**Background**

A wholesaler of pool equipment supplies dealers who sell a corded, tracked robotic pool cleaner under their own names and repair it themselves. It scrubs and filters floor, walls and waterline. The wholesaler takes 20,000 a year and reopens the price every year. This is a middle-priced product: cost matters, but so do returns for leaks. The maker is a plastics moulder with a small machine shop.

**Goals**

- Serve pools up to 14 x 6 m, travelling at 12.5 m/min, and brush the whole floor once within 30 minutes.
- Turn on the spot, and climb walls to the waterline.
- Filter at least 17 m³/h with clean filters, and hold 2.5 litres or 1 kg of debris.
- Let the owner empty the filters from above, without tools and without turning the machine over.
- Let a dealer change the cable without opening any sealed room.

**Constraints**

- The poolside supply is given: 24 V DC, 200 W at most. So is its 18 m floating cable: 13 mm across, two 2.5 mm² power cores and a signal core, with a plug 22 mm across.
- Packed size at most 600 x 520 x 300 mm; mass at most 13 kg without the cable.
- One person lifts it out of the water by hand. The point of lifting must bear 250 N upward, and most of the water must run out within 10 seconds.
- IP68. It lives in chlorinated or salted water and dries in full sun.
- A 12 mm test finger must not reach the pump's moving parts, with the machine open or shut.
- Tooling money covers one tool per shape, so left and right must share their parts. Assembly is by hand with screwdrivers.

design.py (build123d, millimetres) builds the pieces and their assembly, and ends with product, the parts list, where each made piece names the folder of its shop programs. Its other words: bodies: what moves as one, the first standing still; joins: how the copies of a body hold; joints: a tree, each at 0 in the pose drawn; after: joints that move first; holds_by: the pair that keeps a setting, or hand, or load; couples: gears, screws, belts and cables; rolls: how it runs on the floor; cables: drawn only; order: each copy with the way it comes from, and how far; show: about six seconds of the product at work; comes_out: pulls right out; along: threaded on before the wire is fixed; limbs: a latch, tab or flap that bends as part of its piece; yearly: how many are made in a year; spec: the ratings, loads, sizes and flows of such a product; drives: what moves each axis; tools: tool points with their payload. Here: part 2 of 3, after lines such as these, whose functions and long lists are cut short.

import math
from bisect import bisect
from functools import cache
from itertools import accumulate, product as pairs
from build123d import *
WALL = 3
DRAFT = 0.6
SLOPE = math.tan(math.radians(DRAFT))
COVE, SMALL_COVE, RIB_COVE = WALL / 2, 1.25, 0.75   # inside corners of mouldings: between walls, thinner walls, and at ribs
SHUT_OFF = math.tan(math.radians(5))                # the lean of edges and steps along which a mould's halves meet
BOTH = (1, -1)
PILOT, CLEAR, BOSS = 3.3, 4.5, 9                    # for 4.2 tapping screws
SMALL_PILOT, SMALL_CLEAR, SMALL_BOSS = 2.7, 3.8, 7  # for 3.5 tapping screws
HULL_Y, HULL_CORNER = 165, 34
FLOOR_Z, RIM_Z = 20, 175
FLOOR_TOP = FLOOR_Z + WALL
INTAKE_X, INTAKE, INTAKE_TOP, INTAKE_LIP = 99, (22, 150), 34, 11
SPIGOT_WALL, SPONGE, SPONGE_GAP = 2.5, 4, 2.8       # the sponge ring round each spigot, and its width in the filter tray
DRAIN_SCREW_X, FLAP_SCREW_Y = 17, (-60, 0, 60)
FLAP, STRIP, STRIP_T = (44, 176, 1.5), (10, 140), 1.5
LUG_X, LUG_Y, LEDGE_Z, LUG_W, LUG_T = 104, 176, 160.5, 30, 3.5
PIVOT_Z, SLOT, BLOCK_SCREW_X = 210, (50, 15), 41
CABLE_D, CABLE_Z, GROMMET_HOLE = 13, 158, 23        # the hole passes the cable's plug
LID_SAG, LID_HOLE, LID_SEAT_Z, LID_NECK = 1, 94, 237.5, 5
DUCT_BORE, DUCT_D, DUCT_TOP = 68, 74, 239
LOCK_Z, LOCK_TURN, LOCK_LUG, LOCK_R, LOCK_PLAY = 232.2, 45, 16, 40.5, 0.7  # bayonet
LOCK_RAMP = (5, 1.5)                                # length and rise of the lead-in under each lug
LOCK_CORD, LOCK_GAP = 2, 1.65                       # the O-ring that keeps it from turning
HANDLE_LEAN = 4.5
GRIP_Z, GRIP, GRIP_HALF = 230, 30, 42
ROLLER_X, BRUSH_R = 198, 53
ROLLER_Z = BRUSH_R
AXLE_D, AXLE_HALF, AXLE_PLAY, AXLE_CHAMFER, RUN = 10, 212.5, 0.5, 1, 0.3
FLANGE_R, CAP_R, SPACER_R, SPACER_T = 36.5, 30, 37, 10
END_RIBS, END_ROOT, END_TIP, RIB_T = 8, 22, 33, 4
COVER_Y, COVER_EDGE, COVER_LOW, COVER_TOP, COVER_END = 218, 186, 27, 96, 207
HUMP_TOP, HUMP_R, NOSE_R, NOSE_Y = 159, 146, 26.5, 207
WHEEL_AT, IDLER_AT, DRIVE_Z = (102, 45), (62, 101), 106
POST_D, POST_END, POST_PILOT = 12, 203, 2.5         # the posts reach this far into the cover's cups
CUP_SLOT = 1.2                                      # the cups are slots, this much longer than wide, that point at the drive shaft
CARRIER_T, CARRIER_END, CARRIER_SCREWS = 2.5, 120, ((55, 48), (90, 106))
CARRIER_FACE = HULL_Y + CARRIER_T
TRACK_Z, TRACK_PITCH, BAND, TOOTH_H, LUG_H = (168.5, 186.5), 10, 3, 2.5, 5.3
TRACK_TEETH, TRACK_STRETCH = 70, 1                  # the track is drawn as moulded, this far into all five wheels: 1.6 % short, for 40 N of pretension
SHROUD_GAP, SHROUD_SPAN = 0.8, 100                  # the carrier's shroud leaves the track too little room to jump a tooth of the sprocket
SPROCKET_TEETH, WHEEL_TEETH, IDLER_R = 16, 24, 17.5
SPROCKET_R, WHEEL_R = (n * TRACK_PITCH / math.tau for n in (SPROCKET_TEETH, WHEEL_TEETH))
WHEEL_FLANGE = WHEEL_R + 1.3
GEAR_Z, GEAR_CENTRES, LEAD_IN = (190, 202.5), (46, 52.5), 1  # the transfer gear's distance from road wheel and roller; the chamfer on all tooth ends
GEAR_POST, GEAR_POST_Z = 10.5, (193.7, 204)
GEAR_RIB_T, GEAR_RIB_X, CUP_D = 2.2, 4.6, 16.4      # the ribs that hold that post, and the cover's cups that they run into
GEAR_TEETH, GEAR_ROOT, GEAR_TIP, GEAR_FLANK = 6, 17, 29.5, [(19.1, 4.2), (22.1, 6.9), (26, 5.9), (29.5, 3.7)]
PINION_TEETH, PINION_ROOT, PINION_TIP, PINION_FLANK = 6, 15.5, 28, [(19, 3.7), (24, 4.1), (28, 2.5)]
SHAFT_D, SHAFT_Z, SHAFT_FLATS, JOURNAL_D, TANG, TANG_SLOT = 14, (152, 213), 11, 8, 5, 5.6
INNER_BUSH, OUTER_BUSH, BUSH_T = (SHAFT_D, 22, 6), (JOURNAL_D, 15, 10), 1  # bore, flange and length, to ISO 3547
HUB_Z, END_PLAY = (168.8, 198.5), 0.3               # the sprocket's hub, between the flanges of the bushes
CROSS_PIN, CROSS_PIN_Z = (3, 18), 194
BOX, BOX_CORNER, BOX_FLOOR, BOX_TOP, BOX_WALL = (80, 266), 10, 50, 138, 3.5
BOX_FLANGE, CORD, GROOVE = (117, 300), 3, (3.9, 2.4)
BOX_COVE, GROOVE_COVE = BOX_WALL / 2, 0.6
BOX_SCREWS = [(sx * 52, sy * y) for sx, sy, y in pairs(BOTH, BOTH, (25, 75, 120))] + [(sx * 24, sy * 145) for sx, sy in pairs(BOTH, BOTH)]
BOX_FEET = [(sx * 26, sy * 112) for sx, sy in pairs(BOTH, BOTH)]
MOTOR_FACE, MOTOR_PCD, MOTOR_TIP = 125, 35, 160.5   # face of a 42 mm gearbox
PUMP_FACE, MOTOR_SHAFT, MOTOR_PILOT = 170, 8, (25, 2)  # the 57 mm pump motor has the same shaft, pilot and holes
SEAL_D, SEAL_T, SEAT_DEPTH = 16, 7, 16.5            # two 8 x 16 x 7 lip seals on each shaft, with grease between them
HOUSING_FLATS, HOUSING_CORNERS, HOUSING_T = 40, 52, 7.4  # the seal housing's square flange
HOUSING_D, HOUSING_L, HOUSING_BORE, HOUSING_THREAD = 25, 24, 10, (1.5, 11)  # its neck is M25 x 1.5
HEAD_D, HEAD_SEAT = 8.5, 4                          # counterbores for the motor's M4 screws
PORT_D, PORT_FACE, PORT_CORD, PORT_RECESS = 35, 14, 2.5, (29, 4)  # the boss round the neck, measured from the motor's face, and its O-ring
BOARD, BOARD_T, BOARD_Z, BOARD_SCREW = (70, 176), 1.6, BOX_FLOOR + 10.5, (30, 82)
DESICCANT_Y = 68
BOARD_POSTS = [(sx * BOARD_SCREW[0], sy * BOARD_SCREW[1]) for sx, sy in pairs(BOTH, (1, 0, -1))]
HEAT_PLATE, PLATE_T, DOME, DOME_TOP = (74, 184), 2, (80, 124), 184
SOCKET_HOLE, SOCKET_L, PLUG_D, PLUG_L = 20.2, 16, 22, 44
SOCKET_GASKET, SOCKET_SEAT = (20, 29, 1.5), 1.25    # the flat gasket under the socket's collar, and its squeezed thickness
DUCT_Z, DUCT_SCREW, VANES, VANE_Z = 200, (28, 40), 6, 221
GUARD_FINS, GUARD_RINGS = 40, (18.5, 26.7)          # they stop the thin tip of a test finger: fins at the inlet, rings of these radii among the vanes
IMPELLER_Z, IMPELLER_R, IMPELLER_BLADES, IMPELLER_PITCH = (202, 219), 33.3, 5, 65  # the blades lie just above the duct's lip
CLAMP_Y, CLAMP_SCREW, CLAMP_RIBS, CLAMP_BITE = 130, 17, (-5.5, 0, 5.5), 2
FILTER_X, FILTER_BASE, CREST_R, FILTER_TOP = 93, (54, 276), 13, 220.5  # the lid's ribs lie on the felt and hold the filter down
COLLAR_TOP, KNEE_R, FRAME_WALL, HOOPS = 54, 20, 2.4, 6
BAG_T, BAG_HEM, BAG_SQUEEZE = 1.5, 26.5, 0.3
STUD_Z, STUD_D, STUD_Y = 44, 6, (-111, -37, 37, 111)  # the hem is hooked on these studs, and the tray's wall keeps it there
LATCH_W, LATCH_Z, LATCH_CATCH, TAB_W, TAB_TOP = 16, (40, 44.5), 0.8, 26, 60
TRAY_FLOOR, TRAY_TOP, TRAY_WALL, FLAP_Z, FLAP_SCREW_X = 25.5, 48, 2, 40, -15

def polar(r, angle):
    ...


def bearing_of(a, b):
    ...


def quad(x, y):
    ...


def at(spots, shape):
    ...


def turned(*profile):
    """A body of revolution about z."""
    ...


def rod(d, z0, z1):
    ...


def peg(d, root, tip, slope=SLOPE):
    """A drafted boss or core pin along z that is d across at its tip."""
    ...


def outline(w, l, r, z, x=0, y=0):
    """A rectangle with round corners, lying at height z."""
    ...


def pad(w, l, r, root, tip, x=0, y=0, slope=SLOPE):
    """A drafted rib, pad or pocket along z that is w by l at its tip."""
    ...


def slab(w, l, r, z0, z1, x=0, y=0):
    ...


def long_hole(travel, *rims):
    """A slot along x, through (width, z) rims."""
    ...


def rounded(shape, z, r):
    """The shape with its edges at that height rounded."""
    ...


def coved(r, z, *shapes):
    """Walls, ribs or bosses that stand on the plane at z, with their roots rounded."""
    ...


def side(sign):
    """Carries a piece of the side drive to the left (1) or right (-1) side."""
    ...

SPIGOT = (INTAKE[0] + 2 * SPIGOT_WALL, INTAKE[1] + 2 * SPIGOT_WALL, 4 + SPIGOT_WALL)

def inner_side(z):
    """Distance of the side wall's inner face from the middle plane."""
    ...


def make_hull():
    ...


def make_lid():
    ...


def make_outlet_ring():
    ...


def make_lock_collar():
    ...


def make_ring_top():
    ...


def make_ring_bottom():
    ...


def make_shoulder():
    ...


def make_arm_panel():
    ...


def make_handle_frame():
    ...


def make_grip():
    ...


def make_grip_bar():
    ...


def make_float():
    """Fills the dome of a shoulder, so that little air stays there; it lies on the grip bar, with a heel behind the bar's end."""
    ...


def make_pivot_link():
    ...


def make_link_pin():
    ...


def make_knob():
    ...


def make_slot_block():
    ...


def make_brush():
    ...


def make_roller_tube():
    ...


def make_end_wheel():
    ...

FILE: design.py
def make_end_cap():
    z0, bore = POST_END, AXLE_D / 2 + 0.05
    with BuildPart() as cap:
        add(turned((bore + 2.2, z0), (CAP_R - 0.6, z0), (CAP_R, z0 + 0.6), (CAP_R, z0 + 2.8), (CAP_R - 0.6, z0 + 3.4), (7.6, z0 + 3.4), (7.5, COVER_Y - WALL - 1), (7, COVER_Y - WALL - 0.5),
                   (0, COVER_Y - WALL - 0.5), (0, AXLE_HALF + AXLE_PLAY), (bore, AXLE_HALF + AXLE_PLAY), (bore + 0.07, z0 + 2.8)))
    return cap.part


def make_spacer():
    half, bore = SPACER_T / 2, AXLE_D / 2 + RUN / 2
    face = [(bore + 0.4, half), (8, half), (8.1, 1.3), (SPACER_R - 2.7, 1.3), (SPACER_R - 2.6, half), (SPACER_R - 0.2, half)]
    with BuildPart() as spacer:
        add(turned((bore, 0), *face, (SPACER_R, 0), *((r, -z) for r, z in face[::-1])))
    return spacer.part


def make_axle():
    with BuildPart() as axle:
        Cylinder(AXLE_D / 2, 2 * AXLE_HALF)
        chamfer(axle.edges().filter_by(GeomType.CIRCLE), AXLE_CHAMFER)
    return axle.part


# Side drive: sprocket, track, road wheel, transfer gear, end wheel


def transfer_centre():
    roller = (ROLLER_X, ROLLER_Z)
    (a, b), c = GEAR_CENTRES, math.dist(WHEEL_AT, roller)
    x, y = polar(a, bearing_of(WHEEL_AT, roller) + math.degrees(math.acos((a * a + c * c - b * b) / (2 * a * c))))
    return WHEEL_AT[0] + x, WHEEL_AT[1] + y


GEAR_AT = transfer_centre()
POST_TIP, OUTER_SEAT = POST_END + POST_PILOT, HUB_Z[1] + END_PLAY + BUSH_T
DRIVE_R, ROAD_R, BACK_R = (r - TRACK_STRETCH for r in (SPROCKET_R, WHEEL_R, IDLER_R + LUG_H + BAND / 2))
TRACK_WHEELS = [((0, DRIVE_Z), DRIVE_R), ((-IDLER_AT[0], IDLER_AT[1]), -BACK_R), ((-WHEEL_AT[0], WHEEL_AT[1]), ROAD_R), (WHEEL_AT, ROAD_R), (IDLER_AT, -BACK_R)]


def track_line(out=0.0):
    """The track's pitch line, or a line that far outside it, anticlockwise from the sprocket."""
    leave = [bearing_of(a, b) - math.degrees(math.acos((r - s) / math.dist(a, b))) for (a, r), (b, s) in zip(TRACK_WHEELS, TRACK_WHEELS[1:] + TRACK_WHEELS[:1])]
    arcs = []
    for (centre, r), start, end in zip(TRACK_WHEELS, leave[-1:] + leave, leave):
        wrap = (end - start) % 360 - 360 * (r < 0)
        arcs.append([Vector(*centre) + Vector(*polar(r + out, start + wrap * t)) for t in (0, 0.5, 1)])
    return [e for p, q in zip(arcs, arcs[1:] + arcs[:1]) for e in (Edge.make_three_point_arc(*p), Edge.make_line(p[2], q[0]))]


@cache
def track_teeth():
    """Place of each tooth, with its y pointing out of the loop; the first is on top of the sprocket."""
    edges = track_line()
    starts = [0, *accumulate(e.length for e in edges)]
    places = []
    for k in range(TRACK_TEETH):
        s = (edges[0].length / 2 + starts[-1] * k / TRACK_TEETH) % starts[-1]
        i = bisect(starts, s) - 1
        t = (s - starts[i]) / edges[i].length
        places.append(Pos(edges[i] @ t) * Rot(0, 0, bearing_of((0, 0), tuple(edges[i] % t)) + 180))
    return places


def make_track():
    with BuildPart() as track:
        with BuildSketch(Plane.XY.offset(TRACK_Z[0])):
            add(Face(Wire(track_line(BAND / 2)), [Wire(track_line(-BAND / 2))]))
            with Locations(track_teeth()):
                Polygon((-2.2, 0), (-2.2, -BAND / 2), (-1.3, -BAND / 2 - TOOTH_H), (1.3, -BAND / 2 - TOOTH_H), (2.2, -BAND / 2), (2.2, 0), align=None)
            with Locations(track_teeth()[::2]):
                Polygon((5, 0), (2.5, BAND / 2 + LUG_H), (-2.5, BAND / 2 + LUG_H), (-5, 0), align=None)
        extrude(amount=TRACK_Z[1] - TRACK_Z[0])
    return track.part


def belt_groove(r, root, tip):
    """One groove for the track's teeth in a wheel of that pitch radius, along x."""
    rims = [(SLOPE * abs(tip - root), root), (0, tip)]
    floor = r - BAND / 2 - TOOTH_H - 0.3
    return Solid.make_loft([Wire.make_polygon([(floor - g, -1.6 - g, z), (r, -3.3 - g, z), (r, 3.3 + g, z), (floor - g, 1.6 + g, z)]) for g, z in rims], ruled=True)


def toothed(teeth, root, tip, flank, start, shrink):
    """Outline of a wheel whose first tooth stands at that angle; or of the pocket that far inside it."""
    with BuildSketch() as tooth:
        with BuildLine():
            Polyline((0, 0), (0, flank[0][1]), *flank[:-2])
            ThreePointArc(*flank[-3:])
            Line(flank[-1], (flank[-1][0], 0))
            mirror(about=Plane.XZ)
        make_face()
        if shrink:
            offset(amount=-shrink)
    with BuildSketch() as wheel:
        Circle(root - shrink)
        with PolarLocations(0, teeth, start):
            add(tooth.sketch)
        Circle(tip - shrink, mode=Mode.INTERSECT)
    return wheel.sketch


def pinion(shrink=0.0):
    return toothed(PINION_TEETH, PINION_ROOT, PINION_TIP, PINION_FLANK, 0, shrink)


def star(shrink=0.0):
    return toothed(GEAR_TEETH, GEAR_ROOT, GEAR_TIP, GEAR_FLANK, 180 / GEAR_TEETH, shrink)


def make_road_wheel():
    """Its flange guides the track outward, and the carrier inward."""
    back, seat, web, end = CARRIER_FACE + 0.5, TRACK_Z[1] + 0.3, GEAR_Z[0] - 1, GEAR_Z[1]
    tip, bore = WHEEL_R - BAND / 2, POST_D / 2 + RUN / 2
    with BuildPart() as wheel:
        extrude(Pos(0, 0, web) * pinion(-0.05), amount=end - web, taper=DRAFT)
        chamfer(wheel.edges().group_by(Axis.Z)[-1], LEAD_IN)
        add(turned((0, web), (WHEEL_FLANGE, web), (WHEEL_FLANGE, seat), (tip, seat), (tip - 0.2, back + 1), (tip - 1.2, back), (tip - 5.1, back), (tip - 5.4, web - WALL), (0, web - WALL)))
        extrude(Pos(0, 0, web - WALL) * pinion(2.3), amount=end - web, taper=DRAFT, mode=Mode.SUBTRACT)
        add(peg(17.6, end - WALL, back))
        add(turned((0, back), (bore + 1.5, back), (bore + 0.4, back + 1.1), (bore + 0.03, end), (0, end)), mode=Mode.SUBTRACT)
        with PolarLocations(0, WHEEL_TEETH):
            add(belt_groove(WHEEL_R, back - 0.5, seat), mode=Mode.SUBTRACT)
    return wheel.part


def cross_hole():
    return Pos(0, 0, CROSS_PIN_Z) * Rot(0, 90, 0) * rod(CROSS_PIN[0], -SHAFT_D, SHAFT_D)


def make_sprocket(drilled=True):
    (start, end), seat, tip = HUB_Z, TRACK_Z[1] + 0.2, SPROCKET_R - BAND / 2
    with BuildPart() as pocket:  # one of four, between hub, rim and ribs
        with BuildSketch(Plane.XY.offset(start)) as mouth:
            Circle(tip - 4.9)
            Circle(9.2, mode=Mode.SUBTRACT)
            with Locations((0.9, 0.9)):
                Rectangle(tip, tip, align=Align.MIN, mode=Mode.INTERSECT)
            fillet(mouth.vertices(), 2)
        extrude(amount=seat - start, taper=1)
        fillet(pocket.edges().group_by(Axis.Z)[-1], SMALL_COVE)
    with BuildPart() as sprocket:
        add(turned((0, start), (8.9, start), (9, start + 1), (tip - 4.7, start + 1), (tip - 4.6, start), (tip - 1.2, start), (tip - 0.2, start + 1), (tip, seat),
                   (tip + 5, seat), (tip + 5, seat + 2.5), (9.2, seat + 2.5, SMALL_COVE), (9, end), (0, end)))
        with PolarLocations(0, SPROCKET_TEETH):
            add(belt_groove(SPROCKET_R, start - 0.5, seat), mode=Mode.SUBTRACT)
        with PolarLocations(0, 4, 45):
            add(pocket.part, mode=Mode.SUBTRACT)
        with BuildPart(mode=Mode.SUBTRACT):
            add(peg(SHAFT_D + 0.1, start - 1, end + 1))
            add(pad(SHAFT_FLATS + 0.1, 20, 0, start - 1, end + 1), mode=Mode.INTERSECT)
        if drilled:
            add(cross_hole(), mode=Mode.SUBTRACT)
    return sprocket.part


def make_idler():
    back, seat, bore = CARRIER_FACE + 0.5, TRACK_Z[1] + 0.3, POST_D / 2 + RUN / 2
    with BuildPart() as idler:
        add(turned((bore + 1.5, back), (9, back), (9.2, seat, SMALL_COVE), (IDLER_R - 2.7, seat, SMALL_COVE), (IDLER_R - 2.5, back), (IDLER_R - 1.7, back), (IDLER_R - 0.2, back + 3),
                   (IDLER_R, seat, RIB_COVE), (IDLER_R + 6, seat), (IDLER_R + 6, seat + 2.5), (9, seat + 2.5, SMALL_COVE), (8.8, GEAR_Z[1]), (bore + 0.03, GEAR_Z[1]), (bore + 0.4, back + 1.1)))
    return idler.part


def make_transfer_gear():
    z0, z1 = GEAR_Z
    bore, start, end = GEAR_POST / 2 + RUN / 2, GEAR_POST_Z[0] + RUN, GEAR_POST_Z[1] - RUN
    with BuildPart() as gear:
        extrude(Pos(0, 0, z1) * star(), amount=z0 - z1, taper=DRAFT)
        chamfer(gear.edges().group_by(Axis.Z)[0], LEAD_IN)
        extrude(Pos(0, 0, z0) * star(2.4), amount=z1 - z0 - WALL, taper=1, mode=Mode.SUBTRACT)
        add(turned((0, start), (7.9, start), (8.1, z1), (8, end), (0, end)))
        add(peg(2 * bore, end + 1, start - 1), mode=Mode.SUBTRACT)
    return gear.part


def hump(inset, low, end):
    """Side view of a cover: a strip with the hump on it."""
    with BuildSketch() as view:
        with Locations((0, HUMP_TOP - HUMP_R)):
            Circle(HUMP_R - inset)
        Rectangle(2 * end, 2 * (COVER_TOP - inset))
        with Locations((0, low)):
            Rectangle(2 * end, 200, align=(Align.CENTER, Align.MIN), mode=Mode.INTERSECT)
        fillet([v for v in view.vertices() if 60 < abs(v.X) < end - 1], 34 + inset)
    return view.sketch


def cover_body(wall=0.0):
    """The side cover as two solids, strip and plate; with a wall, the room inside them."""
    face, nose, low = COVER_Y - wall, NOSE_R - wall, COVER_LOW + wall
    with BuildPart() as strip:
        extrude(Pos(0, 0, COVER_EDGE - bool(wall)) * hump(wall, low + 35, COVER_END - wall), amount=face - COVER_EDGE + bool(wall), taper=1)
        fillet([e for e in strip.edges().group_by(Axis.Z)[-1] if e.center().Y > COVER_TOP - 8], 10 - wall)
    with BuildPart() as plate:
        with BuildSketch(Plane.XY.offset(NOSE_Y - bool(wall))):
            with Locations((0, low + nose)):
                SlotCenterToCenter(2 * ROLLER_X, 2 * nose)
        extrude(amount=face - NOSE_Y + bool(wall), taper=1)
        fillet(plate.edges().group_by(Axis.Z)[-1], 6 - wall)
    return strip.part, plate.part


def wheel_arches():
    return at([(s * ROLLER_X, ROLLER_Z) for s in BOTH], peg(2 * END_TIP + 4, COVER_EDGE - 1, NOSE_Y, SHUT_OFF))


def cable_notch():  # it widens toward the hull
    return Pos(0, CABLE_Z) * peg(CABLE_D + 2.5, COVER_EDGE - 1, COVER_Y + 1, SHUT_OFF)


def bush_seat(shaft, mouth, floor):
    """The bore that a bush for that shaft is pressed into, with its lead-in."""
    r, way = shaft / 2 + BUSH_T - 0.03, math.copysign(0.5, floor - mouth)
    return turned((0, mouth), (r + 0.5, mouth), (r, mouth + way), (r, floor), (0, floor))


def gear_post():
    """The transfer gear's post in the cover. Two ribs carry its load to the upper and lower wall, and two to the nearest screw cups."""
    (x, z), (tip, seat), inside, low = GEAR_AT, GEAR_POST_Z, COVER_Y - WALL, COVER_LOW + GEAR_RIB_T
    ribs = [pad(GEAR_RIB_T, COVER_TOP - low, 0, inside, seat, x + k * GEAR_RIB_X, (COVER_TOP + low) / 2) for k in BOTH]
    for cup in (WHEEL_AT, IDLER_AT):
        reach = math.dist(GEAR_AT, cup) - (CUP_D - GEAR_RIB_T) / 2
        ribs.append(Pos(x, z) * Rot(0, 0, bearing_of(GEAR_AT, cup)) * pad(reach, GEAR_RIB_T, 0, inside, seat, reach / 2))
    with BuildPart() as post:
        add(coved(RIB_COVE, inside, Pos(x, z) * peg(GEAR_POST, inside, tip), *ribs))
        add(Pos(x, z) * peg(PILOT, tip - 1, inside), mode=Mode.SUBTRACT)
        add(cover_body(WALL / 2)[0] + slab(2 * ROLLER_X, 2 * (z + GEAR_POST), 0, tip, inside), mode=Mode.INTERSECT)
    return post.part


def make_side_cover():
    inside, post = COVER_Y - WALL, gear_post()
    skirt = COVER_LOW + 2 * NOSE_R
    with BuildPart() as cover:
        add(cover_body())
        strip, plate = cover_body(WALL)
        add([plate, *wheel_arches()], mode=Mode.SUBTRACT)
        add(strip & (slab(2 * ROLLER_X, 300, 0, 180, 220) + slab(500, 100, 0, 180, 220, 0, skirt + 46)), mode=Mode.SUBTRACT)
        add(slab(500, 100, 0, 180, NOSE_Y, 0, skirt - 54), mode=Mode.SUBTRACT)
        add(cable_notch(), mode=Mode.SUBTRACT)
        for s in BOTH:
            # screw cups, which keep the wheels on the posts; their slots centre the cover on the drive shaft, however the two mouldings shrink
            with Locations([Pos(s * x, z) * Rot(0, 0, bearing_of((0, DRIVE_Z), (s * x, z))) for x, z in (WHEEL_AT, IDLER_AT)]):
                add(coved(COVE, inside, peg(CUP_D, inside, POST_END)))
                add([peg(BOSS, COVER_Y + 1, POST_TIP + WALL), long_hole(CUP_SLOT, (CLEAR, POST_END), (CLEAR + 0.14, POST_TIP + 4))], mode=Mode.SUBTRACT)
                add(long_hole(CUP_SLOT, (POST_D + 1.6, POST_END), (POST_D + 0.16, POST_END + 0.7), (POST_D + 0.1, POST_TIP)), mode=Mode.SUBTRACT)
            with Locations((s * ROLLER_X, ROLLER_Z)):
                add(coved(SMALL_COVE, inside, peg(20, inside, POST_END + 3.4)))
                add(rounded(peg(15, POST_END + 3, inside), inside, SMALL_COVE), mode=Mode.SUBTRACT)
        add([post, mirror(post, Plane.YZ, mode=Mode.PRIVATE)])
        add(coved(RIB_COVE, inside, pad(190, 1.8, 0, inside, inside - 6, 0, 72), *(pad(1.8, 108, 0, inside, inside - 6, s * 28, 88) for s in BOTH)))
        with Locations((0, DRIVE_Z)):
            add(coved(SMALL_COVE, inside, peg(OUTER_BUSH[1], inside, OUTER_SEAT)))
            add(bush_seat(JOURNAL_D, OUTER_SEAT, inside), mode=Mode.SUBTRACT)
    return cover.part


def make_carrier():
    face, roof = CARRIER_FACE, TRACK_Z[1] - 0.5
    over = SPROCKET_R + BAND / 2 + LUG_H + SHROUD_GAP
    shroud = turned((over - 0.1, face), (over + 2.3, face), (over + 2.1, roof), (over + 0.6, roof), (over + 0.1, roof - 1)) & pad(90, 30, 0, face, roof, 0, 15 + polar(over, SHROUD_SPAN / 2)[0])
    post = turned((0, face), (POST_D / 2 + SLOPE * (POST_TIP - face), face), (POST_D / 2, POST_TIP - 0.6), (POST_D / 2 - 0.6, POST_TIP), (0, POST_TIP))
    posts = [(s * x, z) for s in BOTH for x, z in (WHEEL_AT, IDLER_AT)]
    screws = [(s * x, z) for s in BOTH for x, z in CARRIER_SCREWS]
    with BuildPart() as carrier:
        with BuildSketch(Plane.XY.offset(HULL_Y)):
            with Locations((0, HUMP_TOP - HUMP_R)):
                Circle(HUMP_R)
            with Locations((0, COVER_LOW + 2)):
                Rectangle(2 * CARRIER_END, 200, align=(Align.CENTER, Align.MIN), mode=Mode.INTERSECT)
        extrude(amount=COVER_EDGE - 0.4 - HULL_Y, taper=DRAFT)
        add(Pos(0, HUMP_TOP - HUMP_R) * rounded(peg(2 * (HUMP_R - 2.8), COVER_EDGE, face), face, SMALL_COVE), mode=Mode.SUBTRACT)
        add(Pos(0, CABLE_Z) * peg(GROMMET_HOLE + 6, COVER_EDGE, HULL_Y - 1), mode=Mode.SUBTRACT)
        add(at([(s * WHEEL_AT[0], WHEEL_AT[1]) for s in BOTH], peg(2 * WHEEL_FLANGE, HULL_Y, face)))  # these lobes guide the track round the road wheels
        add(at(posts, coved(SMALL_COVE, face, post)) + at(screws, coved(SMALL_COVE, face, peg(BOSS, face, face + 12))))
        with Locations((0, DRIVE_Z)):
            add([coved(SMALL_COVE, face, shroud), turned((0, HULL_Y - 3.2), (10.5, HULL_Y - 3.2), (11, HULL_Y - 2.7), (11, HULL_Y), (0, HULL_Y))])
            add(bush_seat(SHAFT_D, face, HULL_Y - 3.2), mode=Mode.SUBTRACT)
        add(at(posts, peg(7, HULL_Y - 1, POST_END - 18)) + at(posts, peg(PILOT, POST_TIP + 1, POST_END - 16)) + at(screws, peg(PILOT, HULL_Y - 1, face + 10.5)), mode=Mode.SUBTRACT)
    return carrier.part


def make_drive_shaft():
    (z0, z1), (seat, shoulder) = SHAFT_Z, HUB_Z
    big, small = SHAFT_D / 2, JOURNAL_D / 2
    with BuildPart() as shaft:
        add(turned((0, z0), (big - 0.5, z0), (big, z0 + 0.5), (big, shoulder - 0.5), (big - 0.5, shoulder), (small, shoulder), (small, z1 - 0.5), (small - 0.5, z1), (0, z1)))
        add([slab(4, 20, 0, seat, shoulder, s * (SHAFT_FLATS / 2 + 2)) for s in BOTH], mode=Mode.SUBTRACT)
        add([slab(20, TANG_SLOT, 0, z0, MOTOR_TIP + 0.3), cross_hole()], mode=Mode.SUBTRACT)
    return shaft.part


# Sealed motor unit

BOX_INSIDE, LID_TOP = BOX_FLOOR + BOX_WALL, BOX_TOP + BOX_WALL
SOCKET_Y = DOME[1] / 2 + SLOPE * (DOME_TOP - CABLE_Z)
SOCKET = side(-1) * Pos(0, CABLE_Z, SOCKET_Y) * Rot(-DRAFT, 0, 0)
MOTOR_HOLES = [polar(MOTOR_PCD / 2, 45 + 90 * k) for k in range(4)]
MOTORS = [side(s) * Pos(0, DRIVE_Z, MOTOR_FACE) for s in BOTH]
PUMP = Pos(0, 0, PUMP_FACE)


def box_band(out, root, tip):
    """A drafted body that far outside the box's mouth."""
    return pad(BOX[0] + 2 * out, BOX[1] + 2 * out, BOX_CORNER + out, root, tip)


def box_body(out):
    """The tub's outside, or its room: both narrow toward the floor."""
    return box_band(out - SLOPE * (BOX_TOP - BOX_INSIDE + out), BOX_TOP, BOX_INSIDE - out)


def port():
    """The hole for a seal housing's neck, with the recess for its O-ring; from the motor's face."""
    neck, recess, floor = HOUSING_D / 2 + 0.1, PORT_RECESS[0] / 2, PORT_FACE - PORT_RECESS[1]
    return turned((0, HOUSING_T), (neck, HOUSING_T), (neck + 0.03, floor), (recess - 0.02, floor), (recess + 0.02, PORT_FACE - 0.4), (recess + 0.3, PORT_FACE), (0, PORT_FACE))

def make_motor_box(machined=True):
    floor, land, ledge = BOX_TOP - GROOVE[1], MOTOR_FACE + HOUSING_T, DRIVE_Z - HOUSING_FLATS / 2 - 0.1
    with BuildPart() as box:
        add(rounded(box_body(BOX_WALL), BOX_FLOOR, BOX_COVE + BOX_WALL))
        add(slab(*BOX_FLANGE, 14, floor - 3, floor))
        add(Solid.make_loft([outline(*BOX_FLANGE, 14, floor - 3), outline(BOX[0], BOX[1], BOX_CORNER, floor - 3.6)], ruled=True))
        fillet([e for e in box.edges() if all(floor - 3.6 < v.Z < floor - 3.1 for v in e.vertices())], BOX_COVE)
        add(coved(SMALL_COVE, floor, box_band(4.5 + GROOVE[0], floor, BOX_TOP)))
        add(at(BOX_SCREWS, peg(BOSS, floor, BOX_TOP)) + at(BOX_SCREWS, peg(BOSS - 0.3, floor, BOX_TOP - 14)) + [place * peg(PORT_D, HOUSING_T + 1, PORT_FACE) for place in MOTORS]
            + at(BOX_FEET, peg(BOSS, BOX_FLOOR, FLOOR_TOP)) + at(BOX_FEET, coved(BOX_COVE, BOX_FLOOR, peg(13, BOX_FLOOR, FLOOR_TOP + 14.5))))
        add([rounded(box_body(0), BOX_INSIDE, BOX_COVE), rounded(box_band(2.5 + GROOVE[0], BOX_TOP + 1, floor) - box_band(2.5, floor, BOX_TOP + 1), floor, GROOVE_COVE)], mode=Mode.SUBTRACT)
        # a land for each seal housing, and two ribs under its flange that take the motor's torque
        add([pad(HOUSING_FLATS + 1, 2, 0, BOX_INSIDE, ledge + HOUSING_FLATS + 1, 0, s * (land + 0.9)) for s in BOTH]
            + [pad(2.2, 8, 0, BOX_INSIDE, ledge, x, y) for x, y in quad(15, land - 2.5)] + at(BOARD_POSTS, peg(6.5, BOX_INSIDE, BOARD_Z)))
        add(at(BOX_SCREWS, peg(PILOT, BOX_TOP + 1, BOX_TOP - 15)) + at(BOX_FEET, peg(PILOT, FLOOR_TOP - 1, FLOOR_TOP + 14.5)) + at(BOX_FEET, peg(7, BOX_INSIDE, FLOOR_TOP + 17.5))
            + at(BOARD_POSTS, peg(2.2, BOARD_Z + 1, BOX_FLOOR + 2)) + [place * port() for place in MOTORS], mode=Mode.SUBTRACT)
        if machined:  # the lands' draft is milled away, so that the motors stand square
            add(slab(HOUSING_FLATS + 4, 2 * land, 0, ledge, BOX_TOP), mode=Mode.SUBTRACT)
    return box.part


def dome(wall=0.0):
    return rounded(pad(DOME[0] - 2 * wall, DOME[1] - 2 * wall, 10 - wall, BOX_TOP - 2 * wall, DOME_TOP - wall), DOME_TOP - wall, BOX_COVE + BOX_WALL - wall)


def make_box_lid(machined=True):
    roof, land = DOME_TOP - BOX_WALL, PUMP_FACE + HOUSING_T
    clip = [(s * CLAMP_SCREW, -CLAMP_Y) for s in BOTH]
    with BuildPart() as lid:
        add(pad(BOX_FLANGE[0], BOX_FLANGE[1], 14, BOX_TOP, LID_TOP))
        add([coved(BOX_COVE, LID_TOP, dome()), box_band(-0.4, BOX_TOP, BOX_TOP - 4) - rounded(box_band(-2.4, BOX_TOP - 5, BOX_TOP), BOX_TOP, RIB_COVE)])
        add(at(quad(*DUCT_SCREW), coved(SMALL_COVE, DOME_TOP, peg(BOSS, DOME_TOP, DUCT_Z))) + at(clip, coved(SMALL_COVE, LID_TOP, peg(BOSS, LID_TOP, CABLE_Z))))
        # the clip presses the cable's jacket onto these ribs, which hold the robot's weight
        add([pad(16 if y else 2 * CLAMP_SCREW, 2.5, 0, LID_TOP, CABLE_Z - CABLE_D / 2 + CLAMP_BITE, 0, y - CLAMP_Y) for y in CLAMP_RIBS])
        with PolarLocations(DUCT_D / 2, GUARD_FINS, 180 / GUARD_FINS):  # keep fingers from the impeller
            add(pad(4, 1.4, 0, DOME_TOP - 2.5, DUCT_Z - 0.5))
        add(dome(BOX_WALL), mode=Mode.SUBTRACT)
        # a land for the seal housing, and a rib on each side of its flange that takes the motor's torque
        add([peg(PORT_D - 2, roof, land)] + [pad(HOUSING_FLATS - 6, 2.2, 0, roof, PUMP_FACE + 2, 0, s * (HOUSING_FLATS / 2 + 1.3)) for s in BOTH])
        add(at(BOX_SCREWS, peg(CLEAR, LID_TOP + 1, BOX_TOP)) + at(quad(*DUCT_SCREW), peg(PILOT, DUCT_Z + 1, DOME_TOP + 1)) + at(clip, peg(PILOT, CABLE_Z + 1, LID_TOP + 1))
            + [PUMP * port()], mode=Mode.SUBTRACT)
        if machined:
            add(SOCKET * rod(SOCKET_HOLE, -BOX_WALL - 1, 1), mode=Mode.SUBTRACT)  # for an M20 panel socket
    return lid.part


def make_seal_housing():
    """Sits on a motor's pilot, so that its two lip seals run true on the shaft; it carries the motor in the wall and leads its heat out into the water."""
    neck, seat, floor, pilot = HOUSING_D / 2, SEAL_D / 2, HOUSING_L - SEAT_DEPTH, MOTOR_PILOT[0] / 2 + 0.03
    with BuildPart() as housing:
        add(turned((pilot + 0.3, 0), (HOUSING_CORNERS / 2, 0), (HOUSING_CORNERS / 2, HOUSING_T), (neck, HOUSING_T), (neck, HOUSING_L - 1), (neck - 1, HOUSING_L),
                   (seat + 0.4, HOUSING_L), (seat, HOUSING_L - 1), (seat, floor), (HOUSING_BORE / 2, floor), (HOUSING_BORE / 2, MOTOR_PILOT[1] + 0.3), (pilot, MOTOR_PILOT[1] + 0.3), (pilot, 0.3)))
        add(slab(HOUSING_FLATS, HOUSING_FLATS, 0, 0, HOUSING_L), mode=Mode.INTERSECT)
        with Locations(MOTOR_HOLES):
            add([rod(CLEAR, 0, HEAD_SEAT), rod(HEAD_D, HEAD_SEAT, HOUSING_T)], mode=Mode.SUBTRACT)
    return housing.part


def plate(size, corner, thickness, holes):
    """A flat blank with holes (x, y, d)."""
    with BuildPart() as blank:
        with BuildSketch():
            RectangleRounded(*size, corner)
            for x, y, d in holes:
                with Locations((x, y)):
                    Circle(d / 2, mode=Mode.SUBTRACT)
        extrude(amount=thickness)
    return blank.part


HEAT_PLATE_HOLES = [(x, y, 7) for x, y in BOARD_POSTS]
STRIP_HOLES = [(0, y, SMALL_CLEAR) for y in FLAP_SCREW_Y]
FLAP_HOLES = [((STRIP[0] - FLAP[0]) / 2, y, SMALL_CLEAR) for y in FLAP_SCREW_Y]


def make_heat_plate():
    return plate(HEAT_PLATE, 5, PLATE_T, HEAT_PLATE_HOLES)


def make_board():
    return plate(BOARD, 3, BOARD_T, [(x, y, 3.2) for x, y in quad(*BOARD_SCREW)])


def make_flap():
    return plate(FLAP[:2], 4, FLAP[2], FLAP_HOLES)


def make_flap_strip():
    return plate(STRIP, 2, STRIP_T, STRIP_HOLES)


BLADE_SPAN, BLADE_Z = 64, sum(IMPELLER_Z) / 2 + 1
BLADE_T, BLADE_EDGE_T = 2.2, 0.9  # a blade's upper face is a helix; its underside arches from one thin edge to the other
# Angle and height of a blade's trailing and leading edge: it lifts the water when it turns anticlockwise
BLADE_EDGES = [(angle, BLADE_Z - IMPELLER_PITCH * angle / 360) for angle in (-BLADE_SPAN / 2, BLADE_SPAN / 2)]


def sector(inner, outer, start, end, arch=0):
    """A body that winds about the pump's axis between two radial sections, each (angle, bottom, top); halfway, its underside is lower by the arch."""
    rows = [[a + (b - a) * k / 6 for a, b in zip(start, end)] for k in range(7)]
    rows = [(angle, low - arch * (1 - (k / 3 - 1) ** 2), high) for k, (angle, low, high) in enumerate(rows)]
    return Solid.make_loft([Wire.make_polygon([(*polar(r, angle), z) for r, z in ((inner, low), (outer, low), (outer, high), (inner, high))]) for angle, low, high in rows])


def under_blades(inner, outer, low):
    """All that lies under the helix through the blades' edges, and under the ramps that lead from each blade to the next."""
    (trail, top), (lead, foot), step = *BLADE_EDGES, 360 / IMPELLER_BLADES
    corners = [(trail, low, top), (lead, low, foot), (trail + step, low, top)]
    first, *others = (Rot(0, 0, step * k) * sector(inner, outer, *ends) for ends in zip(corners, corners[1:]) for k in range(IMPELLER_BLADES))
    return first.fuse(*others)


def make_impeller():
    z0, z1 = IMPELLER_Z
    heel = under_blades(8, 14, z0 - 2) & Rot(0, 0, 180) * turned((0, z0), (12.3, z0), (12.9, z1), (0, z1))  # below the blades, the hub is drafted downward
    with BuildPart() as impeller:
        add(peg(24, z0, z1))
        fillet(impeller.edges().filter_by(GeomType.CIRCLE).sort_by(Axis.Z)[-1], 1.5)
        add(heel)
        with PolarLocations(0, IMPELLER_BLADES):
            add(sector(9, IMPELLER_R, *((angle, z - BLADE_EDGE_T / 2, z + BLADE_EDGE_T / 2) for angle, z in BLADE_EDGES), arch=BLADE_T - BLADE_EDGE_T))
        add(turned((6.4, z0), (9.8, z0), (9.45, z1 - 2.5), (6.75, z1 - 2.5)), mode=Mode.SUBTRACT)
        add([peg(MOTOR_SHAFT + 0.02, z0 - 1, z1 - 2) & pad(10, 10, 0, z0 - 1, z1 - 2, -1.98), peg(CLEAR, z1 - 3, z1 + 1)], mode=Mode.SUBTRACT)
    return impeller.part


def make_duct():
    bore, outer, high, catch = DUCT_BORE / 2, DUCT_D / 2, DUCT_TOP, LOCK_Z + LOCK_PLAY
    ramps = Solid.make_loft([outline(100, LOCK_LUG - 2 * cut, 0, catch + z) for cut, z in ((LOCK_RAMP[0], 0), (0, LOCK_RAMP[1]), (0.03, 4))], ruled=True)
    lugs = turned((bore + 1, catch), (LOCK_R, catch + 0.15), (LOCK_R - 0.1, catch + 3.1), (bore + 1, catch + 3.1)) & ramps
    with BuildPart() as duct:
        with Locations(quad(*DUCT_SCREW)):
            add(peg(11, DUCT_Z, DUCT_Z + WALL))
        add(pad(2 * DUCT_SCREW[0], 2 * DUCT_SCREW[1] + 6, 1, DUCT_Z, DUCT_Z + WALL))
        add(turned((0, DUCT_Z), (outer + 3, DUCT_Z), (outer + 3, DUCT_Z + WALL), (outer + 0.4, DUCT_Z + WALL + 2), (outer, high - 0.6), (outer - 0.6, high), (0, high)))
        add(turned((0, DUCT_Z), (bore + 2.5, DUCT_Z), (bore + 0.2, DUCT_Z + 2.5), (bore, VANE_Z), (bore + 0.2, high), (0, high)), mode=Mode.SUBTRACT)
        add(lugs)
        with PolarLocations(bore / 2 + 5, VANES):
            add(pad(bore - 8.4, 1.6, 0, VANE_Z, high - 1))
        add([peg(22, VANE_Z, high - 1), *(turned((r - 0.9, VANE_Z), (r + 0.9, VANE_Z), (r + 0.7, high - 1), (r - 0.7, high - 1)) for r in GUARD_RINGS)])
        add([peg(17, VANE_Z - 1, high - 3.5)] + at(quad(*DUCT_SCREW), peg(CLEAR, DUCT_Z + 4, DUCT_Z)), mode=Mode.SUBTRACT)
    return duct.part


# Filters

CREST_Z = FILTER_TOP - CREST_R
TENT_LEAN = math.atan2(FILTER_BASE[0] / 2, CREST_Z - COLLAR_TOP) - math.asin(CREST_R / math.hypot(FILTER_BASE[0] / 2, CREST_Z - COLLAR_TOP))
BAG_GAP = BAG_T - BAG_SQUEEZE
BAG_HOLE, LATCH_HOLE = STUD_D + 0.4, (LATCH_W + 0.4, LATCH_Z[1] - LATCH_Z[0] + 0.4)
SPONGE_HOLE = tuple(size + 0.2 for size in SPIGOT)
SPONGE_RIM = (SPONGE_HOLE[0] + 2 * SPONGE, SPONGE_HOLE[1] + 2 * SPONGE, SPONGE_HOLE[2] + SPONGE)


def gable(out, foot):
    """Corners (x, z, radius) of the filter's end view, that far outside its frame: an upright collar, two slopes and a round crest."""
    x, knee = FILTER_BASE[0] / 2 + out, COLLAR_TOP + out * math.tan(TENT_LEAN / 2)
    return [(x, foot, 0), (x, knee, KNEE_R + out), (0, CREST_Z + (CREST_R + out) / math.sin(TENT_LEAN), CREST_R + out), (-x, knee, KNEE_R + out), (-x, foot, 0)]


def end_view(out, foot):
    corners = gable(out, foot)
    with BuildSketch() as view:
        Polygon(*[(x, z) for x, z, _ in corners], align=None)
        fillet(view.vertices().group_by(Axis.Y)[1], corners[1][2])
        fillet(view.vertices().group_by(Axis.Y)[-1], corners[2][2])
    return view.sketch


def tent(out, foot, length):
    return extrude(Plane.XZ * end_view(out, foot), amount=length / 2, both=True, mode=Mode.PRIVATE)


def frame_band(out, *levels):
    """A body that far outside the frame's base; each level is a height, and by how much the draft has narrowed it there."""
    return Solid.make_loft([outline(FILTER_BASE[0] + 2 * (out - less), FILTER_BASE[1] + 2 * (out - less), 0, z) for z, less in levels], ruled=True)


def frame_room(wall, foot):
    return tent(-wall + 0.4, foot, FILTER_BASE[1]) & frame_band(-wall, (foot, SLOPE * (foot - STUD_Z)), (FILTER_TOP, SLOPE * (FILTER_TOP - STUD_Z)))


def filter_windows():
    step = (FILTER_BASE[1] - 18) / (HOOPS - 1)
    return [pad(40, step - 10, 0, FILTER_TOP + 2, COLLAR_TOP + 8, s * 26, step * (k + 1 - HOOPS / 2)) for s in BOTH for k in range(HOOPS - 1)]


def chimney(out, root, tip, slope=SLOPE):
    """A drafted body that far outside the intake's opening, in the filter's own frame."""
    return pad(INTAKE[0] + 2 * out, INTAKE[1] + 2 * out, 4 + out, root, tip, INTAKE_X - FILTER_X, slope=slope)


def at_ends(profile, width):
    """A prism of that width at both ends of the filter, from (distance outside the frame, z) corners."""
    prism = Solid.extrude(Face(Wire.make_polygon([(-width / 2, FILTER_BASE[1] / 2 + out, z) for out, z in profile])), (width, 0, 0))
    return [prism, Rot(0, 0, 180) * prism]


def latch_windows():
    return at_ends([(BAG_GAP - 0.1, LATCH_Z[0] - 0.5), (8, LATCH_Z[0] - 0.6), (8, LATCH_Z[1] + 0.15), (BAG_GAP - 0.1, LATCH_Z[1] + 0.05)], LATCH_W + 0.6)


def make_filter_tray():
    """Shuts the bag from below and is latched to the frame; its chimney is sealed on the hull's spigot and carries the flap."""
    bosses, outside, seat = [(FLAP_SCREW_X, y) for y in FLAP_SCREW_Y], BAG_GAP + TRAY_WALL, SPIGOT_WALL + SPONGE_GAP
    pocket, prop = FLOOR_TOP + SPONGE + 2, FILTER_BASE[0] / 2 - FRAME_WALL - 3.1
    with BuildPart() as tray:
        add(frame_band(outside, (FLOOR_TOP, -SLOPE * (TRAY_TOP - FLOOR_TOP)), (TRAY_TOP, 0)))
        add(frame_band(BAG_GAP, (TRAY_FLOOR, SLOPE * (STUD_Z - TRAY_FLOOR)), (TRAY_TOP - 1.5, -0.03), (TRAY_TOP, -0.7)), mode=Mode.SUBTRACT)
        # a thumb tab over each latch, and ribs that back the frame's collar against the squeeze of the hem
        add(at_ends([(BAG_GAP + 0.1, TRAY_TOP - 1.5), (outside, TRAY_TOP - 1.5), (outside, TRAY_TOP), (outside + 5, TAB_TOP), (BAG_GAP + 5, TAB_TOP)], TAB_W))
        add([pad(6, 1.4, 0, TRAY_FLOOR, FLAP_Z - 3, s * prop, y) for s in BOTH for y in STUD_Y])
        add([chimney(5, TRAY_FLOOR, FLAP_Z), chimney(seat + 1.8, TRAY_FLOOR, pocket + 2)] + at(bosses, peg(SMALL_BOSS, TRAY_FLOOR, FLAP_Z)))
        add([chimney(3, FLOOR_TOP, FLAP_Z), chimney(seat, FLOOR_TOP, pocket), chimney(seat, FLOOR_TOP, FLOOR_TOP + 1.5, 1), *latch_windows()]
            + at(bosses, peg(SMALL_PILOT, FLAP_Z + 1, pocket + 0.5)), mode=Mode.SUBTRACT)
    return tray.part


def make_filter_frame():
    (low, high), reach = LATCH_Z, BAG_GAP + LATCH_CATCH
    stud = Pos(0, 0, STUD_Z) * Rot(0, 90, 0) * turned((0, FILTER_BASE[0] / 2 - 1), (STUD_D / 2, FILTER_BASE[0] / 2 - 1), (STUD_D / 2, FILTER_BASE[0] / 2 + BAG_GAP - 0.1), (0, FILTER_BASE[0] / 2 + BAG_GAP - 0.1))
    with BuildPart() as frame:
        add(tent(0, TRAY_FLOOR, FILTER_BASE[1]))
        add(frame_band(0, *((z, SLOPE * abs(z - STUD_Z)) for z in (TRAY_FLOOR, STUD_Z, FILTER_TOP))), mode=Mode.INTERSECT)
        add([Rot(0, 0, turn) * Pos(0, y) * stud for turn in (0, 180) for y in STUD_Y])
        add(at_ends([(-1, low), (0, low), (reach, STUD_Z - 0.5), (reach, high), (-1, high)], LATCH_W))
        add([frame_room(FRAME_WALL, TRAY_FLOOR - 1), *filter_windows()], mode=Mode.SUBTRACT)
    return frame.part


def make_filter_bag():
    """One strip of felt, laid over the crest and sewn to two ends."""
    length = FILTER_BASE[1] + 2 * BAG_T
    with BuildPart() as bag:
        add(tent(BAG_T, BAG_HEM, length))
        add(tent(0, BAG_HEM - 1, length + 2), mode=Mode.SUBTRACT)
        add([Pos(0, y, STUD_Z) * Rot(0, 90, 0) * rod(BAG_HOLE, -FILTER_BASE[0], FILTER_BASE[0]) for y in STUD_Y], mode=Mode.SUBTRACT)
    return bag.part


def make_bag_end():  # the seam allowances, which lie inside the bag, are left out
    with BuildPart() as end:
        with BuildSketch():
            add(end_view(0, BAG_HEM))
            with Locations((0, sum(LATCH_Z) / 2)):
                RectangleRounded(*LATCH_HOLE, 0.5, mode=Mode.SUBTRACT)
        extrude(amount=BAG_T)
    return end.part


def make_intake_seal():
    with BuildPart() as seal:
        with BuildSketch():
            RectangleRounded(*SPONGE_RIM)
            RectangleRounded(*SPONGE_HOLE, mode=Mode.SUBTRACT)
        extrude(amount=SPONGE)
    return seal.part


# Bought parts


def tapping(d, length):
    head, high = 1.9 * d, 0.83 * d
    with BuildPart() as screw:
        add(turned((0, -length), (0.1 * d, -length), (d / 2, 0.8 * d - length), (d / 2, 0), (head / 2, 0), (head / 2, 0.58 * high), (0.33 * head, high), (0, high)))
        add([pad(*size, 0, high, high - 1.5, slope=0.2) for size in ((0.75 * d, 0.4), (0.4, 0.75 * d))], mode=Mode.SUBTRACT)
    return screw.part


def pan_screw(length):
    with BuildPart() as screw:
        add(turned((0, -length), (1.55, -length), (2, 0.5 - length), (2, 0), (4, 0), (4, 1.4), (2.45, 3.1), (0, 3.1)))
        add([pad(*size, 0, 3.1, 1.6, slope=0.2) for size in ((3, 0.4), (0.4, 3))], mode=Mode.SUBTRACT)
    return screw.part


def washer(bore, d, thickness):
    return turned((bore / 2, 0), (d / 2, 0), (d / 2, thickness), (bore / 2, thickness))


def nut(d, flats, high, collar=0.0):
    with BuildPart() as part:
        with BuildSketch():
            RegularPolygon(flats / 2, 6, major_radius=False)
        extrude(amount=high)
        if collar:
            add(rod(flats - 0.4, high, high + collar))
        add(rod(d, 0, high + collar), mode=Mode.SUBTRACT)
    return part.part


def make_knob_bolt():
    with BuildPart() as bolt:
        with BuildSketch():
            RegularPolygon(5, 6, major_radius=False)
        extrude(amount=4)
        add(turned((0, -55), (2.4, -55), (3, -54.4), (3, 0), (0, 0)))
    return bolt.part


def make_lip_seal():
    return turned((4, 5.2), (5, 2), (5, 0), (SEAL_D / 2, 0), (SEAL_D / 2, SEAL_T), (7, SEAL_T), (7, 1.5), (5.8, 1.5), (5.6, SEAL_T - 0.5), (4, 6))


def make_bush(bore, flange, length):
    """From the face of its flange."""
    r, outer = bore / 2 + 0.03, bore / 2 + BUSH_T
    return turned((r + 0.5, 0), (flange / 2, 0), (flange / 2, BUSH_T), (outer, BUSH_T), (outer, length - 0.5), (outer - 0.3, length), (r, length), (r, 0.5))


def make_housing_nut():
    with BuildPart() as locknut:
        add([nut(HOUSING_D, 32, 6), washer(HOUSING_D, PORT_D + 2, 1.5)])
    return locknut.part


def shaft_flat(start, tip, depth):
    """What a flat takes from the +x side of a motor's shaft; it runs out at 30 degrees, so that it does not cut the lips of the seals."""
    r = MOTOR_SHAFT / 2
    return Solid.extrude(Face(Wire.make_polygon([(r - depth, -5, tip), (r - depth, -5, start), (r, -5, start - depth * math.sqrt(3)), (r, -5, tip)])), (0, 10, 0))


def make_box_seal():
    out = 2.5 + GROOVE[0] / 2
    path = outline(BOX[0] + 2 * out, BOX[1] + 2 * out, BOX_CORNER + out, 0)
    with BuildPart() as seal:
        with BuildSketch(Plane(path @ 0, z_dir=path % 0)):
            Circle(CORD / 2)
        sweep(path=path)
    return seal.part


def make_gearmotor():
    """Planetary gearbox, motor and Hall encoder, from the mounting face."""
    with BuildPart() as motor:
        add(turned((0, -95), (18, -95), (18, -89), (22.5, -89), (22.5, -46), (21, -46), (21, 0), (MOTOR_PILOT[0] / 2, 0), (MOTOR_PILOT[0] / 2, MOTOR_PILOT[1]), (4.05, MOTOR_PILOT[1]), (4.05, -15.2), (0, -15.2)))
        add(at(MOTOR_HOLES, rod(4, -9, 0)), mode=Mode.SUBTRACT)
    return motor.part


def make_gearmotor_shaft():
    tip = MOTOR_TIP - MOTOR_FACE
    with BuildPart() as shaft:
        add(turned((0, -15), (4, -15), (4, tip - 1.4), (3.2, tip), (0, tip)))
        add([Rot(0, 0, 90 * s) * shaft_flat(SHAFT_Z[0] - 0.3 - MOTOR_FACE, tip, (MOTOR_SHAFT - TANG) / 2) for s in BOTH], mode=Mode.SUBTRACT)
    return shaft.part


def make_pump_motor():
    with BuildPart() as motor:
        add(turned((0, -66), (26.5, -66), (28.5, -64), (28.5, 0), (MOTOR_PILOT[0] / 2, 0), (MOTOR_PILOT[0] / 2, MOTOR_PILOT[1]), (4.05, MOTOR_PILOT[1]), (4.05, -30.2), (0, -30.2)))
        add(at(MOTOR_HOLES, rod(4, -9, 0)), mode=Mode.SUBTRACT)
    return motor.part


PUMP_TIP = IMPELLER_Z[1] - 2 - PUMP_FACE


def make_pump_shaft():
    with BuildPart() as shaft:
        add(turned((0, -30), (4, -30), (4, PUMP_TIP - 1.4), (3.2, PUMP_TIP), (2, PUMP_TIP), (2, PUMP_TIP - 11), (0, PUMP_TIP - 11)))
        add(shaft_flat(IMPELLER_Z[0] - 0.5 - PUMP_FACE, PUMP_TIP, 1), mode=Mode.SUBTRACT)
    return shaft.part


def make_socket():
    with BuildPart() as socket:
        with BuildSketch():
            RegularPolygon(12, 6, major_radius=False)
        extrude(amount=5)
        add([rod(20, -12, 0), rod(SOCKET_GASKET[1], 0, 2.5), rod(18, 5, SOCKET_L)])
    return socket.part


def make_plug():
    with BuildPart() as plug:
        add(turned((9, 6), (PLUG_D / 2, 6), (PLUG_D / 2, 22), (10, 22), (10, PLUG_L - 12), (PLUG_D / 2, PLUG_L - 12), (PLUG_D / 2, PLUG_L - 4), (8.5, PLUG_L),
                   (CABLE_D / 2, PLUG_L), (CABLE_D / 2, SOCKET_L + 2), (0, SOCKET_L + 2), (0, SOCKET_L), (9, SOCKET_L)))
    return plug.part


def make_grommet():
    r, seat, inner = CABLE_D / 2, GROMMET_HOLE / 2, inner_side(CABLE_Z) - 0.1
    return turned((r, inner - 2.5), (seat, inner - 2.5), (seat + 1.8, inner), (seat, inner), (seat, HULL_Y), (seat + 2.5, HULL_Y), (seat + 2, HULL_Y + 2.5), (r, HULL_Y + 2.5))


def make_cable_clip():
    with BuildPart() as clip:
        with BuildSketch(Plane.XZ):
            Circle(CABLE_D / 2 + 1.2)
            Rectangle(2 * CLAMP_SCREW + 10, 2.4)
            Circle(CABLE_D / 2, mode=Mode.SUBTRACT)
            Rectangle(60, 20, align=(Align.CENTER, Align.MAX), mode=Mode.SUBTRACT)
        extrude(amount=8, both=True)
        add(at([(s * CLAMP_SCREW, 0) for s in BOTH], rod(CLEAR, 0, 2)), mode=Mode.SUBTRACT)
    return clip.part


# Places

SIDES = {"left": 1, "right": -1}
ENDS = {"front": 1, "rear": -1}
CORNERS = [(f"{end} {name}", s, k) for name, s in SIDES.items() for end, k in ENDS.items()]
FLIP = Rot(180, 0, 0)
HANDLE = Pos(0, 0, PIVOT_Z) * Rot(0, HANDLE_LEAN, 0)
ARMS = [HANDLE, HANDLE * Rot(0, 0, 180)]


def phases():
    """How far road wheel, transfer gear and roller are turned, so that all teeth mesh."""
    tooth = max((place.position for place in track_teeth()), key=lambda p: p.X)
    wheel = bearing_of(WHEEL_AT, (tooth.X, tooth.Y))
    first, second = bearing_of(WHEEL_AT, GEAR_AT), bearing_of(GEAR_AT, (ROLLER_X, ROLLER_Z))
    gear = first + 180 - (wheel - first) * PINION_TEETH / GEAR_TEETH
    return wheel, gear, second + 180 - (gear - 180 - second) * GEAR_TEETH / END_RIBS


WHEEL_TURN, GEAR_TURN, ROLLER_TURN = phases()


def corners(centre, turn=0):
    """Places at front left, rear left, front right and rear right."""
    return [side(s) * Pos(-s * k * centre[0], centre[1]) * Rot(0, 0, turn if s * k < 0 else 180 - turn) for _, s, k in CORNERS]


DRIVES = [side(s) * Pos(0, DRIVE_Z) for s in BOTH]
SHAFTS = [place * Rot(0, 0, 90) for place in DRIVES]  # their slots stand upright for the tangs of the motors
ROLLERS = corners((ROLLER_X, ROLLER_Z), ROLLER_TURN)
DRAINS = [Rot(0, 0, turn) * Pos(DRAIN_SCREW_X, 0, FLOOR_Z) * FLIP for turn in (0, 180)]
FILTERS = [Rot(0, 0, turn) * Pos(FILTER_X, 0) for turn in (0, 180)]
INTAKES = [place * Pos(FLAP_SCREW_X, 0, FLAP_Z) for place in FILTERS]
HOUSINGS = [*MOTORS, PUMP]
SEAL_Z = (HOUSING_L - SEAT_DEPTH, HOUSING_L - SEAL_T - 0.5)

if __name__ == "__main__":
    shoulder, frame, panel, foam, link, pin, knob, bolt, block = make_shoulder(), make_handle_frame(), make_arm_panel(), make_float(), make_pivot_link(), make_link_pin(), make_knob(), make_knob_bolt(), make_slot_block()
    brush, tube, end_wheel, cap, spacer, axle = make_brush(), make_roller_tube(), make_end_wheel(), make_end_cap(), make_spacer(), make_axle()
    cover, carrier, track, wheel, sprocket, idler, gear, shaft = make_side_cover(), make_carrier(), make_track(), make_road_wheel(), make_sprocket(), make_idler(), make_transfer_gear(), make_drive_shaft()
    housing, gearmotor, output, seal = make_seal_housing(), make_gearmotor(), make_gearmotor_shaft(), make_lip_seal()
    flap, strip, tray, filter_frame, bag = make_flap(), make_flap_strip(), make_filter_tray(), make_filter_frame(), make_filter_bag()
    bag_end, sponge, inner_bush, outer_bush, housing_nut = make_bag_end(), make_intake_seal(), make_bush(*INNER_BUSH), make_bush(*OUTER_BUSH), make_housing_nut()
    screw, short_screw, long_screw, small_screw, board_screw = tapping(4.2, 16), tapping(4.2, 13), tapping(4.2, 19), tapping(3.5, 13), tapping(2.9, 9.5)
    foot_screw, m4x10, m4x16 = tapping(3.5, 16), pan_screw(10), pan_screw(16)
    wide_washer, lock_nut, pivot_nut = washer(5.3, 15, 1.2), nut(4, 7, 3.2, 1.8), nut(6, 10, 5.2, 1.8)
    neck_seal = Solid.make_torus((HOUSING_D + PORT_RECESS[0]) / 4, PORT_CORD / 2)
    assembly = Compound(children=[
        Location() * make_hull(),  # Hull-1
        Location() * make_lid(),  # Lid-1
        Location() * make_outlet_ring(),  # Outlet ring-1
        Location() * make_lock_collar(),  # Lock collar-1
        Pos(0, 0, LOCK_Z + 1.6) * Solid.make_torus((LID_HOLE - LOCK_GAP) / 2, LOCK_CORD / 2),  # Lock seal-1
        Location() * make_ring_top(),  # Ring top-1
        Location() * make_ring_bottom(),  # Ring bottom-1
        *[Pos(x, y, LEDGE_Z + LUG_T) * m4x16 for x, y in quad(LUG_X, LUG_Y + 0.2)],  # Ring screw
        *[Pos(x, y, LEDGE_Z - 3.2) * FLIP * Rot(0, 0, 30) * lock_nut for x, y in quad(LUG_X, LUG_Y + 0.2)],  # Ring nut
        *[place * Pos((FLAP[0] - STRIP[0]) / 2, 0) * flap for place in INTAKES],  # Intake flap
        *[place * Pos((FLAP[0] - STRIP[0]) / 2, 0) * flap for place in DRAINS],  # Drain flap
        *[place * Pos(0, 0, FLAP[2]) * strip for place in INTAKES + DRAINS],  # Flap strip
        *[place * Pos(0, y, FLAP[2] + STRIP_T) * small_screw for place in INTAKES + DRAINS for y in FLAP_SCREW_Y],  # Flap screw
        *[place * tray for place in FILTERS],  # Filter tray
        *[place * filter_frame for place in FILTERS],  # Filter frame
        *[place * bag for place in FILTERS],  # Filter bag
        *[place * side(s) * Pos(0, 0, FILTER_BASE[1] / 2) * bag_end for place in FILTERS for s in BOTH],  # Bag end
        *[Pos(k * INTAKE_X, 0, FLOOR_TOP) * sponge for k in BOTH],  # Intake seal
        Location() * make_motor_box(),  # Motor box-1
        Location() * make_box_lid(),  # Box lid-1
        Pos(0, 0, BOX_TOP - GROOVE[1] / 2) * make_box_seal(),  # Box seal-1
        *[Pos(x, y, LID_TOP) * screw for x, y in BOX_SCREWS],  # Box screw
        *[Pos(x, y, FLOOR_Z) * FLIP * screw for x, y in BOX_FEET],  # Foot screw
        *[place * gearmotor for place in MOTORS],  # Gearmotor
        *[place * Pos(0, 0, MOTOR_FACE) * output for place in SHAFTS],  # Gearmotor shaft
        *[place * housing for place in HOUSINGS],  # Seal housing
        *[place * Pos(0, 0, z) * seal for place in HOUSINGS for z in SEAL_Z],  # Lip seal
        *[place * Pos(x, y, HEAD_SEAT) * m4x10 for place in HOUSINGS for x, y in MOTOR_HOLES],  # Motor screw
        *[place * Pos(0, 0, PORT_FACE - PORT_RECESS[1] + 1.4) * neck_seal for place in HOUSINGS],  # Housing seal
        *[place * Pos(0, 0, PORT_FACE) * housing_nut for place in HOUSINGS],  # Housing nut
        Pos(0, 0, BOX_INSIDE) * make_heat_plate(),  # Heat plate-1
        Pos(0, 0, BOX_INSIDE + PLATE_T) * slab(36, 110, 0, 0, BOARD_Z - BOX_INSIDE - PLATE_T),  # Thermal pad-1
        Pos(0, 0, BOARD_Z) * make_board(),  # Board-1
        *[Pos(x, y, BOARD_Z + BOARD_T) * board_screw for x, y in quad(*BOARD_SCREW)],  # Board screw
        Pos(0, DESICCANT_Y, BOARD_Z + BOARD_T) * slab(40, 22, 3, 0, 8),  # Desiccant-1
        PUMP * make_pump_motor(),  # Pump motor-1
        PUMP * make_pump_shaft(),  # Pump shaft-1
        Location() * make_impeller(),  # Impeller-1
        Pos(0, 0, IMPELLER_Z[1]) * m4x10,  # Impeller screw-1
        Location() * make_duct(),  # Duct-1
        *[Pos(x, y, DUCT_Z + WALL) * screw for x, y in quad(*DUCT_SCREW)],  # Duct screw
        SOCKET * Pos(0, 0, SOCKET_SEAT) * make_socket(),  # Socket-1
        SOCKET * Pos(0, 0, (SOCKET_SEAT - SOCKET_GASKET[2]) / 2) * washer(*SOCKET_GASKET),  # Socket seal-1
        SOCKET * Pos(0, 0, -(1 + SLOPE) * BOX_WALL - 5) * nut(20, 24, 5),  # Socket nut-1
        SOCKET * Pos(0, 0, SOCKET_SEAT) * make_plug(),  # Plug-1
        Pos(0, -CLAMP_Y, CABLE_Z) * make_cable_clip(),  # Cable clip-1
        *[Pos(s * CLAMP_SCREW, -CLAMP_Y, CABLE_Z + 1.2) * short_screw for s in BOTH],  # Clip screw
        side(-1) * Pos(0, CABLE_Z) * make_grommet(),  # Grommet-1
        *[side(s) * carrier for s in BOTH],  # Carrier
        *[side(s) * Pos(k * x, z, inner_side(z) - 0.03) * FLIP * screw for s, k in pairs(BOTH, BOTH) for x, z in CARRIER_SCREWS],  # Carrier screw
        *[place * shaft for place in SHAFTS],  # Drive shaft
        *[place * Pos(0, 0, CARRIER_FACE + BUSH_T) * FLIP * inner_bush for place in DRIVES],  # Inner bush
        *[place * Pos(0, 0, OUTER_SEAT - BUSH_T) * outer_bush for place in DRIVES],  # Outer bush
        *[place * sprocket for place in SHAFTS],  # Sprocket

        *[place * Pos(0, 0, CROSS_PIN_Z) * Rot(0, 90, 0) * Pos(0, 0, -CROSS_PIN[1] / 2) * rod(CROSS_PIN[0], 0, CROSS_PIN[1]) for place in SHAFTS],  # Cross pin
        *[side(s) * track for s in BOTH],  # Track
        *[place * wheel for place in corners(WHEEL_AT, WHEEL_TURN)],  # Road wheel
        *[place * idler for place in corners(IDLER_AT)],  # Idler
        *[place * gear for place in corners(GEAR_AT, GEAR_TURN)],  # Transfer gear
        *[place * Pos(0, 0, GEAR_POST_Z[0]) * FLIP * wide_washer for place in corners(GEAR_AT)],  # Gear washer
        *[place * Pos(0, 0, GEAR_POST_Z[0] - 1.2) * FLIP * screw for place in corners(GEAR_AT)],  # Gear screw
        *[side(s) * cover for s in BOTH],  # Side cover
        *[side(s) * Pos(k * x, z, POST_TIP + WALL) * screw for s, k in pairs(BOTH, BOTH) for x, z in (WHEEL_AT, IDLER_AT)],  # Cover screw
        *[place * cap for place in corners((ROLLER_X, ROLLER_Z))],  # End cap
        *[side(-1) * Pos(k * ROLLER_X, ROLLER_Z) * axle for k in BOTH],  # Axle
        *[side(-1) * Pos(k * ROLLER_X, ROLLER_Z) * spacer for k in BOTH],  # Spacer
        *[place * brush for place in ROLLERS],  # Brush
        *[place * tube for place in ROLLERS],  # Roller tube
        *[place * end_wheel for place in ROLLERS],  # End wheel
        *[arm * frame for arm in ARMS],  # Handle frame
        *[arm * shoulder for arm in ARMS],  # Shoulder
        *[arm * panel for arm in ARMS],  # Arm panel
        *[arm * foam for arm in ARMS],  # Float
        HANDLE * make_grip(),  # Grip-1
        HANDLE * Pos(0, 0, GRIP_Z) * make_grip_bar(),  # Grip bar-1
